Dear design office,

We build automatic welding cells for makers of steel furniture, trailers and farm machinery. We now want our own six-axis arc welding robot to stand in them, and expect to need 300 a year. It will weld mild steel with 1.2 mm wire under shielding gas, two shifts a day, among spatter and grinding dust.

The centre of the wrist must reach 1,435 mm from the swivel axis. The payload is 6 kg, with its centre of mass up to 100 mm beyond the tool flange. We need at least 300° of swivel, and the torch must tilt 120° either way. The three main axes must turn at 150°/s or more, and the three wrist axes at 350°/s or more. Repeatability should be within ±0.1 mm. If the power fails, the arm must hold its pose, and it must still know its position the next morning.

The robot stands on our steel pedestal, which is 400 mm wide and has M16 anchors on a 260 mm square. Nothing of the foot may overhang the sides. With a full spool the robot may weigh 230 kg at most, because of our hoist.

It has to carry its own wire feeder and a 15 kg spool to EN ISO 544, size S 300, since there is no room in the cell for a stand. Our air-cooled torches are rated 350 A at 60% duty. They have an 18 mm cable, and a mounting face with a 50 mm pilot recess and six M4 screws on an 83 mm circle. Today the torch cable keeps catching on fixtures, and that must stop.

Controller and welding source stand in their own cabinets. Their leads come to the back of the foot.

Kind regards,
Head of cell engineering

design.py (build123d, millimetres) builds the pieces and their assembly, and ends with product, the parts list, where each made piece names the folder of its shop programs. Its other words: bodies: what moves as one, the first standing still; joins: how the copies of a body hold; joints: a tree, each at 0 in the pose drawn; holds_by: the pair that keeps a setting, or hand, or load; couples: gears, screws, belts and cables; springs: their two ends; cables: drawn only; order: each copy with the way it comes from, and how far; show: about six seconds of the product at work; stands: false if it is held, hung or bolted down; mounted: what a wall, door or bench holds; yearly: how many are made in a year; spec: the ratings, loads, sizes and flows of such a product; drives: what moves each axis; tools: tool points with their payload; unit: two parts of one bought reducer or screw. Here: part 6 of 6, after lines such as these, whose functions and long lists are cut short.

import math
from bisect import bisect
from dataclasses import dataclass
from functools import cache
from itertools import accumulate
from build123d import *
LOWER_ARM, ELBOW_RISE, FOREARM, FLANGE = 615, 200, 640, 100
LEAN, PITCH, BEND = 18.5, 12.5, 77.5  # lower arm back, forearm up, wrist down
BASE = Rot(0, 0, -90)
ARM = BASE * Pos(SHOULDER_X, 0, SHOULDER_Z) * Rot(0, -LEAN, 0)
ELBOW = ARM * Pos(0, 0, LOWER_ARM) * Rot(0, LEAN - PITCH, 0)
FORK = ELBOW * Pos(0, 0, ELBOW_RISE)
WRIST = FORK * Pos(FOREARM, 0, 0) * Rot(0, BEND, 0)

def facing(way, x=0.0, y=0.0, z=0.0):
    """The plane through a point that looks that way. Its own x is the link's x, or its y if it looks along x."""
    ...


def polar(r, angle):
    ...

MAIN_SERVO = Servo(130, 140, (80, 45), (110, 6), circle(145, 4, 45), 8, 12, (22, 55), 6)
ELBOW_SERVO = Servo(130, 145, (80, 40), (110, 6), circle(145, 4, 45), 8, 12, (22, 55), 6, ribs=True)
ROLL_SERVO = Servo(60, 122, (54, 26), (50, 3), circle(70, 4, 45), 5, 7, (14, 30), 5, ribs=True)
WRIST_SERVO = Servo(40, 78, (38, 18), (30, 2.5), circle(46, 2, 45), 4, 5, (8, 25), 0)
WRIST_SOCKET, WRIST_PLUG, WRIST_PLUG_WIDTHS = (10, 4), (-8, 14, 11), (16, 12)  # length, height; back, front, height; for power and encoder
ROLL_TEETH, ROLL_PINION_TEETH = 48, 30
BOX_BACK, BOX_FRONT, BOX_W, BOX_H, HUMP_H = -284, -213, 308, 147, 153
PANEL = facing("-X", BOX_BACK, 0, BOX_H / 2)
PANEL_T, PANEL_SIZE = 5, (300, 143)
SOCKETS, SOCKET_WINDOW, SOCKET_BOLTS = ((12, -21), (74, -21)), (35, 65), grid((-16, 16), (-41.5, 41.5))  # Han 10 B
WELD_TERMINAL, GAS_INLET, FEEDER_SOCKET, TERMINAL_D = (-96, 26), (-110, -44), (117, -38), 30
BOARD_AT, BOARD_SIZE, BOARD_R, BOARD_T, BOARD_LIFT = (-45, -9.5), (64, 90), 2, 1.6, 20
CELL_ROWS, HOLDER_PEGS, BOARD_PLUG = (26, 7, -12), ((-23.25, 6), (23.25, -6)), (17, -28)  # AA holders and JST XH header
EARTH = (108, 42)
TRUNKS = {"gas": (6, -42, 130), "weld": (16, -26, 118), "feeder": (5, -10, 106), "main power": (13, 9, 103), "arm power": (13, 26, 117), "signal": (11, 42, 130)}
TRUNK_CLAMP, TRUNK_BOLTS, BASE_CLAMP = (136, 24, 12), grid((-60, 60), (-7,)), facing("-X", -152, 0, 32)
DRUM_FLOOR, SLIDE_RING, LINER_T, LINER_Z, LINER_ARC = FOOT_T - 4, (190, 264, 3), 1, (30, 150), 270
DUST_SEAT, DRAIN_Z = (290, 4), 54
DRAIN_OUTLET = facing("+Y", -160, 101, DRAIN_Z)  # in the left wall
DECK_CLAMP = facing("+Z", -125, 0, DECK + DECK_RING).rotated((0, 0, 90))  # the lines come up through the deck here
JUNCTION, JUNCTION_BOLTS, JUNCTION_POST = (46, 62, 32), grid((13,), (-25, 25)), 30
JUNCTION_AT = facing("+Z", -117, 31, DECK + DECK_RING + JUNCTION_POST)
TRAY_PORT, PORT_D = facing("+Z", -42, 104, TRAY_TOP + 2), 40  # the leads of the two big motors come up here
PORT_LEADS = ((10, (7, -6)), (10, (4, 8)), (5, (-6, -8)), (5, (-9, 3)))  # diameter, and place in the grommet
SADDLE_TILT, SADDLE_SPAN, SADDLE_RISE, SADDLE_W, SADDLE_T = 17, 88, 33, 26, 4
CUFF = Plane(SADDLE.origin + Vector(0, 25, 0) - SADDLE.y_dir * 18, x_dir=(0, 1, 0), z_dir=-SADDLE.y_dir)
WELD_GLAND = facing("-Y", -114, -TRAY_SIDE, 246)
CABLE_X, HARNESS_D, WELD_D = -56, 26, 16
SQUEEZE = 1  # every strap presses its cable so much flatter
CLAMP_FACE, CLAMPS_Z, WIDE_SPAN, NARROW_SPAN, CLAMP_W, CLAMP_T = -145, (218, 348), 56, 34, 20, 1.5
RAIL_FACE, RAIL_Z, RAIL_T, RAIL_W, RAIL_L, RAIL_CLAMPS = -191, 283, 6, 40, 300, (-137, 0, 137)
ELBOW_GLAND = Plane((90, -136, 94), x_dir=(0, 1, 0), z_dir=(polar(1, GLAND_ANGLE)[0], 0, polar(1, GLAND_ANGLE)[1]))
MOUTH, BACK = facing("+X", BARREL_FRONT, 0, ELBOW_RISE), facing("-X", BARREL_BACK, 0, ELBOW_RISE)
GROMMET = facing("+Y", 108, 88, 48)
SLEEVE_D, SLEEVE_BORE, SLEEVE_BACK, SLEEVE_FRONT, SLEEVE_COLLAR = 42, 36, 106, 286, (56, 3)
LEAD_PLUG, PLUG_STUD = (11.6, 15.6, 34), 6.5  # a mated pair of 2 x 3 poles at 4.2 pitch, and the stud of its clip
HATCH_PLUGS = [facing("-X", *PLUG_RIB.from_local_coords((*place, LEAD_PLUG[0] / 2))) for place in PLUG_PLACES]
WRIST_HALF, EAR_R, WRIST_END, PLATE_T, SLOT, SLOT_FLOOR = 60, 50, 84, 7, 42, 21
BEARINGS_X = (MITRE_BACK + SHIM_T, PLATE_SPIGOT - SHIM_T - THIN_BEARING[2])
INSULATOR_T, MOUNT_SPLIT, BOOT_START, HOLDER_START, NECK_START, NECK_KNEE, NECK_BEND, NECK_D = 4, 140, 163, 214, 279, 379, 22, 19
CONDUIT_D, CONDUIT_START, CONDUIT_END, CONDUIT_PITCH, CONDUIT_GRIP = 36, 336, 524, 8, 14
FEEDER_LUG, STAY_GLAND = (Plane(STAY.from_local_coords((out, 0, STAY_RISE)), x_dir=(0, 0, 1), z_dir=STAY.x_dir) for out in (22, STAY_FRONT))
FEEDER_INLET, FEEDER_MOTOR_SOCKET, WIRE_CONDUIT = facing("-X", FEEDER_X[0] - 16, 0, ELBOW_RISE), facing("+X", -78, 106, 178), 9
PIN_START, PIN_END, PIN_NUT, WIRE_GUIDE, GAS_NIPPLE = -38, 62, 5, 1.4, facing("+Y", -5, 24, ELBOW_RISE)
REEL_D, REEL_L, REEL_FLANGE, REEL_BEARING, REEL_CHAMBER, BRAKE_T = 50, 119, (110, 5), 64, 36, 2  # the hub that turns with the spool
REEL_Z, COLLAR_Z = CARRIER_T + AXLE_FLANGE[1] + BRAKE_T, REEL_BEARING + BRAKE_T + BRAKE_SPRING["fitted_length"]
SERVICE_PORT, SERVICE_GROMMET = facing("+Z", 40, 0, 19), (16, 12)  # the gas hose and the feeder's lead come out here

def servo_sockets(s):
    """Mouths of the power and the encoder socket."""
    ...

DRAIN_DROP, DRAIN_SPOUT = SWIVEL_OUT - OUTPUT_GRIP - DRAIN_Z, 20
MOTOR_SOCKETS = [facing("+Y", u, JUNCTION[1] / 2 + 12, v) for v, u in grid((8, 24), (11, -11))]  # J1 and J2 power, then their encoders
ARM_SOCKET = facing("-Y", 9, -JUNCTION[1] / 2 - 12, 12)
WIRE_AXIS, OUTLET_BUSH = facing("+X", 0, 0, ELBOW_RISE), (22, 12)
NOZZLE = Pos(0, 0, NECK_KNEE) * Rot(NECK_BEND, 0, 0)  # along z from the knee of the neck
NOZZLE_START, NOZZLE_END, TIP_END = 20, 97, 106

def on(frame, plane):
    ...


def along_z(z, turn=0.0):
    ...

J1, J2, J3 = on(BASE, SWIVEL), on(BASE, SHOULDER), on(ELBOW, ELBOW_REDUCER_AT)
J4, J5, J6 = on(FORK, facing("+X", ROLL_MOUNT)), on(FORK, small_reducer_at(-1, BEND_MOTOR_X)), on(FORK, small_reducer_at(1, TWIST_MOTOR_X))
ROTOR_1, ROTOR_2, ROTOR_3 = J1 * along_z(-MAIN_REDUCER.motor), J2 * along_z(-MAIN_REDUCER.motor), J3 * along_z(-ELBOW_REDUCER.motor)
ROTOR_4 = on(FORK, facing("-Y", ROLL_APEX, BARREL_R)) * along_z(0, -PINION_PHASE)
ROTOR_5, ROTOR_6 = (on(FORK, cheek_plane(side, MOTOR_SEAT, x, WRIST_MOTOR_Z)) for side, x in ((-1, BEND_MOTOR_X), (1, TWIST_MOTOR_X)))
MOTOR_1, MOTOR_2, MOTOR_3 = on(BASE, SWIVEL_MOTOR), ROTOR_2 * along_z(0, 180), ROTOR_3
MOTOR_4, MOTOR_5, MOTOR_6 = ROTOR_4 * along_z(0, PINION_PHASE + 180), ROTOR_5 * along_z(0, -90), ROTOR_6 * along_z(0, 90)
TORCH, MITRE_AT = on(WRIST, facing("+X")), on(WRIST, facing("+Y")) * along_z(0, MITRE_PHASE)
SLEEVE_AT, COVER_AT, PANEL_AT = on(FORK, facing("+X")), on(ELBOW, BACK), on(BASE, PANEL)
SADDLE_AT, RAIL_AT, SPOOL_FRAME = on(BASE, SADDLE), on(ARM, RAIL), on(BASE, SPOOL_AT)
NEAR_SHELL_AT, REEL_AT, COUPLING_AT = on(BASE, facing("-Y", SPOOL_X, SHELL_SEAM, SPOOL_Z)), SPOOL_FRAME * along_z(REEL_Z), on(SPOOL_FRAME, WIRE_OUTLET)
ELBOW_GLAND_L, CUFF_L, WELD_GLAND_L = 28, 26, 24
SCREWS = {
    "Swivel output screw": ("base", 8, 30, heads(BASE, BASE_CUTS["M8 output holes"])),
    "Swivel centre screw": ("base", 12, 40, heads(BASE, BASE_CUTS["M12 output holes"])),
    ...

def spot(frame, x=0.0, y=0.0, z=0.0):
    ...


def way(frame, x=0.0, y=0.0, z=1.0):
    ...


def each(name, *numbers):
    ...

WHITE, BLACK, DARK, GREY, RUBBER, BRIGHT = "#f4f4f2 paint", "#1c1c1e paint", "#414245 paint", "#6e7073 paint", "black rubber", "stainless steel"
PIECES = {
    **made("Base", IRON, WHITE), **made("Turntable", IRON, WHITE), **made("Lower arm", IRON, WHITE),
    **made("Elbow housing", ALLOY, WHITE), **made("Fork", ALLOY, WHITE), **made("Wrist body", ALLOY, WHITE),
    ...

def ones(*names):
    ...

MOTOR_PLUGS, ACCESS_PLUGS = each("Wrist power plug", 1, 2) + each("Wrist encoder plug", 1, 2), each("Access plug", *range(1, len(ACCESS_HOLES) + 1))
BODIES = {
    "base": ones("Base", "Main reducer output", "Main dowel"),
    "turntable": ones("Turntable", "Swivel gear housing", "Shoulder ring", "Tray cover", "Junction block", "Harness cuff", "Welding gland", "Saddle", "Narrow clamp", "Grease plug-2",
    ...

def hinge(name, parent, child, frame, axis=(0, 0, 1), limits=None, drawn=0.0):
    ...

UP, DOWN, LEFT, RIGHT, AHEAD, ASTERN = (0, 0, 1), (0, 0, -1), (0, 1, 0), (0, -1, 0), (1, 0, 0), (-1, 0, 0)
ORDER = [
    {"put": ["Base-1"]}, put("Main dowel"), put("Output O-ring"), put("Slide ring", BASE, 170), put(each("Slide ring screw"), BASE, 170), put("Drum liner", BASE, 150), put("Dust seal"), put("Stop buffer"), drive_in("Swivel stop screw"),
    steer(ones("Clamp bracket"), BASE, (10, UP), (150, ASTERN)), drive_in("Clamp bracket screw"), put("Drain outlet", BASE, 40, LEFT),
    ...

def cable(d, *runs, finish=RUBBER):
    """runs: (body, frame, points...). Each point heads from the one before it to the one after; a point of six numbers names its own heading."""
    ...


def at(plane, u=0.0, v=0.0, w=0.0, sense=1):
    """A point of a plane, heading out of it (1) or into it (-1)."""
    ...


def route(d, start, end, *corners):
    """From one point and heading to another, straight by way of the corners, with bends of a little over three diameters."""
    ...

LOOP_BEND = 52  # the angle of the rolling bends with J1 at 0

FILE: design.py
def swivel_loop(name, start, *corners):
    """From the connector plate through the lower clamp, along the slide ring, up in a rolling bend, back under the deck and through the upper clamp.
    Each run has the 85 degrees that the bend travels. The three lines of a side are laced into a band, in spring guards that carry the upper run."""
    d, y, r = TRUNKS[name]
    side, low, clamp = math.copysign(1, y), DRUM_FLOOR + SLIDE_RING[2] + WELD_D / 2, facing("+X", *BASE_CLAMP.from_local_coords((y, 0, TRUNK_CLAMP[2])))
    band = max(size for size, place, _ in TRUNKS.values() if place * y > 0)
    bend = 3.2 * band

    def ring(angle, slope):
        along, up = polar(1, slope)
        u, v = polar(1, side * (angle - math.degrees(bend * up / r)))
        return r * u, r * v, low + bend * (1 - along), side * v * along, -side * u * along, up
    return [("base", BASE, *route(d, start, at(clamp), *corners), *route(band, at(clamp, w=TRUNK_CLAMP[2]), ring(150 - abs(y) / 2, 0)), ring(110, 0), ring(80, 0), *(ring(LOOP_BEND, k) for k in (0, 45, 90))),
            ("turntable", BASE, ring(LOOP_BEND, 135), ring(LOOP_BEND, 180), ring(80, 180), ring(110, 180),
             *route(band, ring(138, 180), at(DECK_CLAMP, y), (DECK_CLAMP.origin.X, y, low + 2 * bend)))]


def from_deck(name):
    return at(DECK_CLAMP, TRUNKS[name][1], w=TRUNK_CLAMP[2])


def trunk(name, socket, lift, heading, *corners):
    """Its cores fan out of the insert sideways, into a service loop."""
    d, y, _ = TRUNKS[name]
    return cable(d, *swivel_loop(name, (*PANEL.from_local_coords((socket[0], socket[1] - lift, -9 - d / 4)), *Vector(heading).normalized()), *corners), ("turntable", BASE, at(DECK_CLAMP, y, w=JUNCTION_POST)))


def plug(link, frame, servo, k):
    """The end of a lead in the power (0) or encoder (1) plug of a motor, as the link has it."""
    place = link.inverse() * frame
    return (*spot(place, *servo_sockets(servo)[k]), *way(place, *ASTERN))


def main_lead(k, inside, end, *outside):
    """From the junction block through the tray's port to the J1 or J2 motor."""
    socket, (d, seat) = Plane(JUNCTION_AT.location * MOTOR_SOCKETS[k].location), PORT_LEADS[k]
    return cable(d, ("turntable", BASE, *route(d, at(socket), at(TRAY_PORT, *seat, -8), *inside), *route(d, at(TRAY_PORT, *seat, 10), end, *outside)))


def from_gland(k):
    """Where a lead fans out of the harness: ten lie round the thickest."""
    return at(ELBOW_GLAND, *(polar(9.8, 36 * k) if k else (0, 0)), -10, -1)


def elbow_leads(d, k, seat, before, hole, behind, end, *outside):
    """From the harness to a plug behind the hatch, and from there through the grommet to the J3 or J4 motor."""
    link, half = HATCH_PLUGS[k], LEAD_PLUG[2] / 2
    return [cable(d, ("elbow", ELBOW, *route(d, from_gland(seat), at(link, w=-half), *before))),
            cable(d, ("elbow", ELBOW, *route(d, at(link, w=half), at(GROMMET, *hole, -58), *behind), *route(d, at(GROMMET, *hole, 10), end, *outside)))]


def wrist_lead(d, seat, before, angles, *onward):
    """In one length from the harness, round the bulge and loose along the sleeve, where 150 degrees of roll take up 7 of the slack in its bend."""
    first, last = angles
    along = [(SLEEVE_BACK + (SLEEVE_FRONT - SLEEVE_BACK) * f, *polar(LEAD_R, first + (last - first) * f)) for f in (0.25, 0.5, 0.75)]
    return cable(d, ("elbow", ELBOW, *route(d, from_gland(seat), at(WIRE_AXIS, *polar(LEAD_R, first), SLEEVE_BACK - 3), *before)), ("fork", FORK, *along), *onward)


def wrist_motor_lead(d, seat, before, angles, frame, k, *corners):
    """It ends in the angled power (0) or encoder (1) plug, which is small enough to pass gland and sleeve."""
    place, (x, _, z) = FORK.inverse() * frame, servo_sockets(WRIST_SERVO)[k]
    end = (*spot(place, x + 3, WRIST_PLUG[1], z), *way(place, *RIGHT))
    return wrist_lead(d, seat, before, angles, ("fork", FORK, *route(d, at(facing("+X"), *polar(LEAD_R, angles[1]), SLEEVE_FRONT + 3), end, *corners)))


def service_leads(name, start, in_base, cuff, in_tray, seat, in_elbow, hole, end, finish=RUBBER):
    """A line of the welding source: over J1 to the arm harness, and from the harness through the elbow cover to the feeder."""
    d, port = TRUNKS[name][0], Plane(BACK.location * SERVICE_PORT.location)
    return [cable(d, *swivel_loop(name, start, *in_base), ("turntable", BASE, *route(d, from_deck(name), at(CUFF, *cuff, -60), *in_tray), at(CUFF, *cuff, -10)), finish=finish),
            cable(d, ("elbow", ELBOW, *route(d, from_gland(seat), at(port, hole, w=-10), *in_elbow), *route(d, at(port, hole, w=10), end)), finish=finish)]


def through_wrist(y):
    """The torch cable bows up between the cheeks. The bow holds the length that J5 takes at either end of its range, where the cable still bends no tighter than three diameters."""
    place = FORK.inverse() * WRIST
    bow = route(TORCH_CABLE, (CONDUIT_END - 26, y, -3, *AHEAD), (*spot(place, SLOT_FLOOR - 9, y), *way(place, *AHEAD)), (FOREARM - 51, y, 44))
    return [("fork", FORK, (CONDUIT_START, y, 0, *AHEAD), *bow[:-3]), ("wrist", FORK, *bow[-3:]), ("flange", TORCH, (y, 0, FLANGE, 0, 0, 1), (y, 0, BOOT_START - 10, 0, 0, 1))]


WELD_LIFT = (WELD_D - SQUEEZE) / 2
RAIL_Y, HARNESS_Y, SADDLE_Z = RAIL_FACE - RAIL_T - WELD_LIFT, CLAMP_FACE - (HARNESS_D - SQUEEZE) / 2, SADDLE_RISE + SADDLE_T + WELD_LIFT
TORCH_CABLE, LEAD_R = 18, 13
SPARE_TURN = [(u - 425, v + 172, 1152 + 2 * k, -v, u, 3) for k, (u, v) in enumerate(polar(115, a) for a in range(-130, 231, 60))]
# Supply: the cabinet (3 x 380 V, 6 kVA, left out) holds the breaker, a 220 V transformer, six servo drives on its 310 V link, a 24 V 6 A rail and the two-channel stop circuit,
#   which takes the torque off all drives, drops all brakes and inhibits the arc. For service, a lockable switch cuts off the 310 V link and the brake coils, and leaves the encoders' 5 V on.
# Power socket, 40 A poles, main power trunk (7 x 2.5 mm2): J1 and J2 drives 12 A (29 A peak). At 0.69 N m/A they need 160 V of the link's 219 at full speed.
# Power socket, 16 and 10 A poles, arm power trunk (3 x 1 and 14 x 0.75 mm2): J3 4 A (12 A peak), J4 2.8 A (9 A), J5 and J6 1.6 A (5 A), two 24 V circuits for the six brakes (3.2 A in all).
#   Earth goes to its own screw on the connector plate and, in each trunk and power lead, to the motor's frame and so to its link.
# Signal socket, which the power hood doesn't fit, signal trunk (12 pairs of 0.14 mm2): 5 V 1 A and six RS-485 pairs for the encoders, the collision sensor's contact, 3.8 V from the battery board.
# From the junction block every motor has a power-and-brake lead and an encoder lead. Those of J3 to J6 and the collision sensor's pair run in the arm harness, with the feeder's lead
#   and the gas hose, and end in plugs that pass its gland: those of J3 and J4 behind the hatch, where short leads go on, and the others, beyond the J4 sleeve, on wrist motors and sensor.
# Welding source (left out; it holds the gas valve): 350 A at 60% duty by terminal, 70 mm2 welding cable (rubber for 105 C), power pin and torch cable; gas by inlet, hose and power pin;
#   24 V 3.5 A for the feeder's motor by the round socket and its own lead (4 x 0.5 mm2). Spool, conduit, power pin, feeder and torch are insulated from all castings.
CABLES = [
    trunk("main power", SOCKETS[0], -18, (3, -1, 4), (-235, -79, 125), (-228, -50, 12)),
    trunk("arm power", SOCKETS[0], 4, (3, 4, 0), (-237, 122, 95), (-213, 65, 25)),
    trunk("signal", SOCKETS[1], -10, (3, 4, -1), (-248, 144, 51), (-217, 113, 16)),
    cable(2.5, ("base", BASE, *route(2.5, at(PANEL, BOARD_AT[0] - BOARD_PLUG[0], BOARD_AT[1] - BOARD_PLUG[1], 4.4 - BOARD_LIFT), at(PANEL, SOCKETS[1][0], SOCKETS[1][1] + 24, -9), (-272, -9, 64), (-268, 26, 70)))),
    cable(4, ("base", BASE, *route(4, at(PANEL, SOCKETS[0][0] + 12, SOCKETS[0][1] + 28, -9, -1), (BOX_BACK + 3.5, EARTH[0] - 19, BOX_H / 2 - EARTH[1], *LEFT), (-270, 61, 46), (-274, 70, 40))), finish="#9bbf2a plastic"),  # protective earth
    cable(8, ("base", BASE, (-DRAIN_SPOUT, 0, DRAIN_Z, *ASTERN), *route(8, (DRAIN_OUTLET.origin.X + 36, 0, DRAIN_Z, *ASTERN), (DRAIN_OUTLET.origin.X, 36, DRAIN_Z, *LEFT)), at(DRAIN_OUTLET, w=-22)), finish="white plastic"),  # J1 grease drain
    cable(WELD_D, *swivel_loop("weld", at(PANEL, *WELD_TERMINAL, -19, -1)), ("turntable", BASE, *route(WELD_D, from_deck("weld"), at(WELD_GLAND, w=-16)), at(WELD_GLAND, w=WELD_GLAND_L), (-66, -236, 229, *AHEAD)),
          ("turntable", SADDLE_AT, *((0, v, SADDLE_Z, *RIGHT) for v in (CLAMP_W / 2, -CLAMP_W / 2))), ("turntable", BASE, (150, -212, 284), (204, -208, 378)), ("lower arm", ARM, (-12, RAIL_Y, 52)),
          ("lower arm", RAIL_AT, *((0, v, RAIL_T + WELD_LIFT, *LEFT) for v in RAIL_CLAMPS)), ("lower arm", ARM, (-58, -202, 486)),
          ("elbow", ELBOW, (26, -146, 133), (31, -107, 161), at(STAY_GLAND, w=WELD_GLAND_L, sense=-1), at(FEEDER_LUG, sense=-1))),
    cable(HARNESS_D, ("turntable", on(BASE, CUFF), (0, 0, -10, 0, 0, 1), (0, 0, CUFF_L, 0, 0, 1)), ("turntable", BASE, (158, -160, 292), (212, -160, 392)), ("lower arm", ARM, (6, HARNESS_Y - 2, 58), (-46, HARNESS_Y, 156)),
          ("lower arm", ARM, *((CABLE_X, HARNESS_Y, z, 0, 0, 1) for z in CLAMPS_Z), (-52, HARNESS_Y, 470), (-22, -150, 584)), ("elbow", on(ELBOW, ELBOW_GLAND), (0, 0, ELBOW_GLAND_L, *DOWN), (0, 0, -10, *DOWN))),
    cable(20, ("turntable", BASE, *route(20, at(Plane(JUNCTION_AT.location * ARM_SOCKET.location)), at(CUFF, 0, 3, -40)), at(CUFF, 0, 3, -10))),
    *service_leads("gas", at(PANEL, *GAS_INLET, -17, -1), [(-142, -68, 139), (-184, -47, 57)], (-3, -9.5), [(-71, -123, 212)], 1, [(134, -101, 148), (106, -75, 198), (95, -9, 218), (88, 15, 209)], -2.5, at(GAS_NIPPLE, sense=-1)),
    *service_leads("feeder", at(PANEL, *FEEDER_SOCKET, -15, -1), [(-228, 117, 111), (-247, -31, 82)], (3, -9.5), [(-101, -41, 221), (-47, -131, 211)], 2, [(138, -136, 138), (118, -101, 182), (105, -74, 216), (98, 2, 227), (88, 44, 201)], 3, at(FEEDER_MOTOR_SOCKET, sense=-1)),
    main_lead(0, [(-38, 119, 197)], plug(BASE, MOTOR_1, MAIN_SERVO, 0), (-14, 120, 387), (65, 186, 290)),
    main_lead(1, [(-96, 111, 232)], plug(BASE, MOTOR_2, MAIN_SERVO, 0), (-30, 122, 440)),
    main_lead(2, [(-49, 96, 248)], plug(BASE, MOTOR_1, MAIN_SERVO, 1), (-1, 85, 354)),
    main_lead(3, [(-94, 99, 245)], plug(BASE, MOTOR_2, MAIN_SERVO, 1), (-42, 140, 400), (-10, 172, 446)),
    *elbow_leads(8, 1, 0, [(122, -121, 114), (183, -40, 105)], (-4, 4), [(107, 3, 74)], plug(ELBOW, MOTOR_3, ELBOW_SERVO, 0), (139, 141, 5)),
    *elbow_leads(5, 3, 4, [(124, -143, 118), (197, -39, 103)], (5, 4), [(119, 13, 55)], plug(ELBOW, MOTOR_3, ELBOW_SERVO, 1), (114, 120, 43)),
    *elbow_leads(6, 0, 3, [(122, -138, 110), (140, -106, 120)], (-4, -5), [(101, 7, 84)], plug(ELBOW, MOTOR_4, ROLL_SERVO, 0), (104, 160, 74), (78, 184, 170)),
    *elbow_leads(5, 2, 6, [(115, -131, 123), (149, -77, 116)], (5, -4), [(117, 13, 66)], plug(ELBOW, MOTOR_4, ROLL_SERVO, 1), (106, 182, 72), (86, 214, 160)),
    wrist_lead(3, 9, [(107, -123, 122), (100, -71, 151)], (250, 180), ("fork", FORK, (SLEEVE_FRONT, -LEAD_R, 0, *AHEAD)), *through_wrist(-11)),  # collision sensor
    wrist_motor_lead(5, 8, [(108, -125, 129), (97, -60, 166)], (218, 130), MOTOR_6, 1, (314, -11, 26)),
    wrist_motor_lead(6, 7, [(108, -134, 131), (96, -57, 175)], (188, 100), MOTOR_6, 0, (315, -2, 27)),
    wrist_motor_lead(6, 5, [(116, -145, 122), (108, -93, 164), (96, -60, 184)], (158, 70), MOTOR_5, 0, (316, 7, 28), (388, -10, 25), (378, 42, 42)),
    wrist_motor_lead(5, 10, [(130, -117, 147), (87, -31, 207)], (128, 40), MOTOR_5, 1, (315, 13, 30), (349, 6, 27), (372, 41, 34)),
    cable(TORCH_CABLE, ("elbow", FORK, (PIN_END, 0, 0, *AHEAD)), ("fork", FORK, (SLEEVE_BACK + 20, 0, 0, *AHEAD)), *through_wrist(0)),
    # The wire's conduit is gripped at both ends, and is long enough for the whole reach; with the arm drawn back, its spare length hangs in one loose turn.
    cable(WIRE_CONDUIT, ("turntable", COUPLING_AT, (0, 0, 2, 0, 0, 1), (0, 0, 30, 0, 0, 1)), ("turntable", BASE, (-322, 254, 640), (-352, 248, 704)),
          ("elbow", BASE, (-484, 176, 896), (-548, 158, 988), (-571, 147, 1083), *SPARE_TURN), ("elbow", ELBOW, at(FEEDER_INLET, w=50, sense=-1), at(FEEDER_INLET, w=2, sense=-1))),
]

product = {
    "name": "Six-axis arc welding robot",
    "yearly": 300,
    "pieces": PIECES,
    "bodies": {body: names + [copy for name, screw in SCREWS.items() if screw[0] == body for copy in each(name)] for body, names in BODIES.items()},
    "joins": [
        ["Main dowel-1", "Base-1", "press"], ["Main dowel-2", "Lower arm-1", "press"], ["Elbow dowel-1", "Lower arm-1", "press"], ["Tool dowel-1", "Hollow shaft-1", "press"],
        ["Gap ring-1", "Wrist body-1", "press"], ["Gear cap-1", "Wrist body-1", "press"], ["Torch conduit-1", "Conduit socket-1", "press"], ["Sleeve bush-2", "Cable sleeve-1", "press"],
        ["Sleeve seal-1", "Elbow housing-1", "press"], ["Fork seal-1", "Elbow housing-1", "press"], ["Shaft seal-1", "Wrist plate-1", "press"],
        ["Lead grommet-1", "Elbow housing-1", "press"], ["Torch grommet-1", "Elbow cover-1", "snap"], ["Service grommet-1", "Elbow cover-1", "press"],
        ["Port grommet-1", "Turntable-1", "press"], ["Sleeve bush-1", "Cable sleeve-1", "press"],
        ["Seal track-1", "Fork-1", "press"], ["Roll dowel-1", "Fork-1", "press"], ["Bend dowel-1", "Wrist body-1", "press"], ["Bore seal-1", "Hollow shaft-1", "press"],
        ["Dust seal-1", "Base-1", "press"], ["Drum liner-1", "Base-1", "glue"],
        ["Terminal boot-1", "Welding terminal-1", "press"], ["Feeder boot-1", "Feeder outlet-1", "press"],
        *([name, "Elbow housing-1", "press"] for name in each("Lead plug", 1, 2, 3, 4)), *([name, "Wrist circular spline-2", "press"] for name in ACCESS_PLUGS),
        *([f"Wrist {lead} plug-{k}", f"Wrist motor {part}-{k}", "snap"] for lead, part in (("power", "stator"), ("encoder", "encoder")) for k in (1, 2)),
    ],

    "joints": [
        hinge("J1", "base", "turntable", J1, DOWN, (-170, 170)),
        hinge("J2", "turntable", "lower arm", J2, DOWN, (-90, 150), -LEAN),
        hinge("J3", "lower arm", "elbow", J3, limits=(-85, 150), drawn=PITCH - LEAN),
        hinge("J4", "elbow", "fork", J4, limits=(-150, 150)),
        hinge("J5", "fork", "wrist", WRIST, RIGHT, (-135, 135), -BEND),
        hinge("J6", "wrist", "flange", TORCH * along_z(FLANGE), limits=(-210, 210)),
        hinge("swivel rotor", "turntable", "swivel rotor", ROTOR_1, DOWN), hinge("shoulder rotor", "turntable", "shoulder rotor", ROTOR_2, DOWN),
        hinge("elbow rotor", "elbow", "elbow rotor", ROTOR_3), hinge("roll input", "elbow", "roll input", J4), hinge("roll rotor", "elbow", "roll rotor", ROTOR_4),
        hinge("bend input", "fork", "bend input", J5, DOWN), hinge("bend rotor", "fork", "bend rotor", ROTOR_5),
        hinge("twist pinion", "wrist", "twist pinion", MITRE_AT * along_z(BEARINGS_X[0])),
        hinge("twist input", "fork", "twist input", J6, DOWN), hinge("twist rotor", "fork", "twist rotor", ROTOR_6),
        hinge("spool", "turntable", "spool", REEL_AT * along_z(REEL_BEARING / 2)) | {"holds_by": ones("Brake disc", "Spool hub")},  # the wire pulls it round
    ],
    "springs": [{"copy": "Brake spring-1", "from": ["turntable", spot(REEL_AT, z=COLLAR_Z)], "to": ["turntable", spot(REEL_AT, z=REEL_BEARING + BRAKE_T)]}],
    "couples": [
        {"follows": "swivel rotor", "drive": "J1", "ratio": -121, "between": ones("Main input gear", "Main reducer output"), "unit": True},
        {"follows": "shoulder rotor", "drive": "J2", "ratio": 121, "between": ones("Main input gear-2", "Main reducer output-2"), "unit": True},
        {"follows": "elbow rotor", "drive": "J3", "ratio": -81, "between": ones("Elbow input gear", "Elbow reducer output"), "unit": True},
        {"follows": "roll input", "drive": "J4", "ratio": -50, "between": ones("Roll wave generator", "Roll flexspline"), "unit": True},
        {"follows": "roll rotor", "drive": "roll input", "ratio": ROLL_TEETH / ROLL_PINION_TEETH, "between": ones("Roll pinion", "Roll bevel gear")},
        {"follows": "bend input", "drive": "J5", "ratio": -50, "between": ones("Wrist wave generator", "Wrist flexspline"), "unit": True},
        {"follows": "bend rotor", "drive": "bend input", "between": ones("Small pulley", "Large pulley"), "belt": "Bend belt-1"},
        {"follows": "twist pinion", "drive": "J6", "ratio": -1, "between": ones("Mitre gear-2", "Mitre gear")},
        {"follows": "twist input", "drive": "twist pinion", "ratio": -50, "between": ones("Wrist wave generator-2", "Wrist flexspline-2"), "unit": True},
        {"follows": "twist rotor", "drive": "twist input", "between": ones("Small pulley-3", "Small pulley-2"), "belt": "Twist belt-1"},
    ],
    # Rated and peak: the lesser of the reducer's rating and motor x ratio x 0.8 (0.7 through strain wave and belt or bevel).
    "drives": [
        {"joint": "J1", "by": ones("Main motor stator", "Main motor rotor"), "rated": 784, "peak": 1960, "speed": 190, "brake": True},
        {"joint": "J2", "by": ones("Main motor stator-2", "Main motor rotor-2"), "rated": 784, "peak": 1960, "speed": 170, "brake": True},
        {"joint": "J3", "by": ones("Elbow motor stator", "Elbow motor rotor"), "rated": 245, "peak": 612, "speed": 200, "brake": True},
        {"joint": "J4", "by": ones("Roll motor stator", "Roll motor rotor"), "rated": 70, "peak": 200, "speed": 400, "brake": True},
        {"joint": "J5", "by": ones("Wrist motor stator", "Wrist motor rotor"), "rated": 21, "peak": 44, "speed": 400, "brake": True},
        {"joint": "J6", "by": ones("Wrist motor stator-2", "Wrist motor rotor-2"), "rated": 16, "peak": 44, "speed": 600, "brake": True, "with": "J5"},
    ],
    "tools": [{"on": "Hollow shaft-1", "at": spot(TORCH, z=FLANGE), "payload_kg": 6}],
    "cables": CABLES,
    "order": ORDER,
    "show": [
        {"move": {"J1": -35, "J2": 48, "J3": -8, "J5": 45}, "seconds": 1.3},
        {"move": {"J1": -30, "J2": 62, "J3": -2, "J4": 25, "J5": 55, "J6": -110}, "seconds": 0.8},
        {"move": {"J1": 30, "J2": 62, "J3": -2, "J4": -25, "J5": 55, "J6": 110, "spool": 90}, "seconds": 2.4, "steady": True},
        {"move": {"J1": 45, "J2": 25, "J3": 20, "J4": -70, "J5": 30, "J6": 0}, "seconds": 1},
        {"move": {"J1": 0, "J2": 0, "J3": 0, "J4": 0, "J5": 0}, "seconds": 1},
    ],
    "stands": False,
    "mounted": ["Base-1"],
    # The mass is an estimate: 165 kg of arm, and 25 kg of feeder, brackets, torch and full spool.
    "spec": {"grams": 190000, "mates": [["Base-1", "holes 260"], ["Hollow shaft-1", "PCD 83"]],
             "flows": [{"of": "argon", "bar": 2, "in": spot(PANEL_AT, *GAS_INLET, PANEL_T + 14), "out": spot(TORCH * NOZZLE, 5.5, 0, NOZZLE_END - 3), "bore": 3}]},
}
